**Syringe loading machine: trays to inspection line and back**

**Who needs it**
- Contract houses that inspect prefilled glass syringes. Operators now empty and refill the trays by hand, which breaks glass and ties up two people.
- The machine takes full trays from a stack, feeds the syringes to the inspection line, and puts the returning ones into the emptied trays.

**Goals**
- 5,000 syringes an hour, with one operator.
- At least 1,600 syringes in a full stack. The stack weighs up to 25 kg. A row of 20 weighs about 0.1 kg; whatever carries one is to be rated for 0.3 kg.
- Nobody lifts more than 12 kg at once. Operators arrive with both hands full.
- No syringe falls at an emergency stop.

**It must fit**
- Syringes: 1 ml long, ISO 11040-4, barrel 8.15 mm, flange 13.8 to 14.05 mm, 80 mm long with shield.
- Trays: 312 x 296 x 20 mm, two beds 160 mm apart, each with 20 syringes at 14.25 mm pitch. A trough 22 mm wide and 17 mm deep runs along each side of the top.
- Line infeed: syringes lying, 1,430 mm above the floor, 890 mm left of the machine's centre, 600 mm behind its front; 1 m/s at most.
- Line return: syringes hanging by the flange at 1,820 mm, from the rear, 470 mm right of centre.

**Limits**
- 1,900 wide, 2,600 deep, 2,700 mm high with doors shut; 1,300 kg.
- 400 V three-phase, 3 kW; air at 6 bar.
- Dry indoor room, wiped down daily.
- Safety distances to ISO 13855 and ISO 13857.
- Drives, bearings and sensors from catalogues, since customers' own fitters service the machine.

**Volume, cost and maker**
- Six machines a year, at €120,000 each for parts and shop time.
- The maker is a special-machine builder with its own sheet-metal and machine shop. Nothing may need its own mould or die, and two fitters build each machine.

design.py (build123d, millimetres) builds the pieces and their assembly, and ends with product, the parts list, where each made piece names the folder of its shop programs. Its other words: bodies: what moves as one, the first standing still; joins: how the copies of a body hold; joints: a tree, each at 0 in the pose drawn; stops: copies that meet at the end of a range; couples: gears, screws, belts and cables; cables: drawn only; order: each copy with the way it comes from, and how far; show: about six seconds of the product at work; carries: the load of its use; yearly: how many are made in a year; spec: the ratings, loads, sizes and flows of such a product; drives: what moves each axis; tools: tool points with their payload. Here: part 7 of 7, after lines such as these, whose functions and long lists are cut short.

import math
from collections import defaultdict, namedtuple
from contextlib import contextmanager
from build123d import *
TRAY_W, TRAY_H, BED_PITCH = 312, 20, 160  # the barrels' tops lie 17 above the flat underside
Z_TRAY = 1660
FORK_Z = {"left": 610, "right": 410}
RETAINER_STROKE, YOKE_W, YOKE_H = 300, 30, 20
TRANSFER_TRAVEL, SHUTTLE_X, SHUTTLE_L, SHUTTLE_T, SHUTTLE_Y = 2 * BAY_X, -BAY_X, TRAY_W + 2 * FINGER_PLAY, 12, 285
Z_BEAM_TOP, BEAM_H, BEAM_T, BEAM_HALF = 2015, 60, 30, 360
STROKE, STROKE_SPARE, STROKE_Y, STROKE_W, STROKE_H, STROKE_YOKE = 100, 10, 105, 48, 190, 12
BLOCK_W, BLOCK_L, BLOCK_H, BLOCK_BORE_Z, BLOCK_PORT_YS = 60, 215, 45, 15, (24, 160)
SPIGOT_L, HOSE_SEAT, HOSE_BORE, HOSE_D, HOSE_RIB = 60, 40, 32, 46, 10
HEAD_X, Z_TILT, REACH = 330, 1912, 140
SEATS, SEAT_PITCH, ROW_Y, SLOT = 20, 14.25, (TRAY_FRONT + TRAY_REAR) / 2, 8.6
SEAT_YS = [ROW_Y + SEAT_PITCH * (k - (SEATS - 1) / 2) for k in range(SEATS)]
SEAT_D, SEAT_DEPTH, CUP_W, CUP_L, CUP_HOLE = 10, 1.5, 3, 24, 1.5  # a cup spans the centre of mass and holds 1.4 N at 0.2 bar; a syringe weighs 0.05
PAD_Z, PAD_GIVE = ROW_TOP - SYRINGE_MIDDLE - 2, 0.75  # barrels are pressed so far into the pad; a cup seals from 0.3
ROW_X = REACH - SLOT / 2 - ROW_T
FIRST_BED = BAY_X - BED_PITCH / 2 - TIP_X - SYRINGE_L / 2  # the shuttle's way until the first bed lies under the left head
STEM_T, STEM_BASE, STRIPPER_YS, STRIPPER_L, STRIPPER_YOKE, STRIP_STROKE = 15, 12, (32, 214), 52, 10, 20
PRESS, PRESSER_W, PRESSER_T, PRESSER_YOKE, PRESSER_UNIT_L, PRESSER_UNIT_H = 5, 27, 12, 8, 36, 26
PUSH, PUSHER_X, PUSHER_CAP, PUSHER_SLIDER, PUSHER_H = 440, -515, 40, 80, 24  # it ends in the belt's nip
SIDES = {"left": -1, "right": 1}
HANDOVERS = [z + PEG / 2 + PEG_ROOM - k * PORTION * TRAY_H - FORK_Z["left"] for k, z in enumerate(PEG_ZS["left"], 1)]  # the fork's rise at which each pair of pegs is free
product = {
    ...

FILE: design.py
    "show": [
        {"move": {"left lift": HANDOVERS[0], "left tilt": 90, "right retainer 1": RETAINER_STROKE, "right retainer 2": RETAINER_STROKE}, "seconds": 0.5},
        {"move": {"left retainer 1": RETAINER_STROKE}, "seconds": 0.3},
        {"move": {"left lift": HANDOVERS[1]}, "seconds": 0.1},
        {"move": {"left retainer 2": RETAINER_STROKE}, "seconds": 0.3},
        {"move": {f"{side} lift": Z_TRAY - z for side, z in FORK_Z.items()}, "seconds": 1},
        {"move": {"transfer": FIRST_BED}, "seconds": 0.1},
        {"move": {"stroke": -STROKE}, "seconds": 0.3},
        {"move": {"stroke": 0, "left stripper": STRIP_STROKE}, "seconds": 0.3},
        {"move": {"left tilt": 0, "left stripper": 0, "transfer": FIRST_BED + BED_PITCH}, "seconds": 0.5},
        {"move": {"stroke": -STROKE}, "seconds": 0.3},
        {"move": {"pusher": PUSH, "outfeed pulley": -880, "return pulley": 880, "feed screw": 360 * SEATS, "wheel": 80}, "seconds": 1.1},
        {"move": {"presser": PRESS}, "seconds": 0.1},
        {"move": {"presser": 0}, "seconds": 0.1},
        {"move": {"stroke": 0, "wheel": 100}, "seconds": 0.3},
        {"move": {"pusher": 0, "outfeed pulley": -1400, "wheel": 140, "right tilt": 90, "transfer": TRANSFER_TRAVEL - FIRST_BED - BED_PITCH}, "seconds": 0.6},
        {"move": {"stroke": -STROKE}, "seconds": 0.3},
        {"move": {"stroke": 0, "right stripper": STRIP_STROKE}, "seconds": 0.3},
        {"move": {"right tilt": 0, "right stripper": 0, "transfer": TRANSFER_TRAVEL}, "seconds": 0.4},
        {"move": {"right lift": Z_TRAY - FORK_Z["right"] - TRAY_H}, "seconds": 0.2},
    ],
    "spec": {"size": [1650, 2200, 2500], "grams": 1100000, "volts": 400, "watts": 3000, "flows": [
        {"of": "air", "bar": 0.2, "in": [s * (HEAD_X + ROW_X + 3), SEAT_YS[0], Z_TILT + PAD_Z], "out": [0, BLOCK_L + SPIGOT_L - 5, Z_BEAM_TOP + BLOCK_BORE_Z], "bore": CUP_HOLE} for s in SIDES.values()]},
}
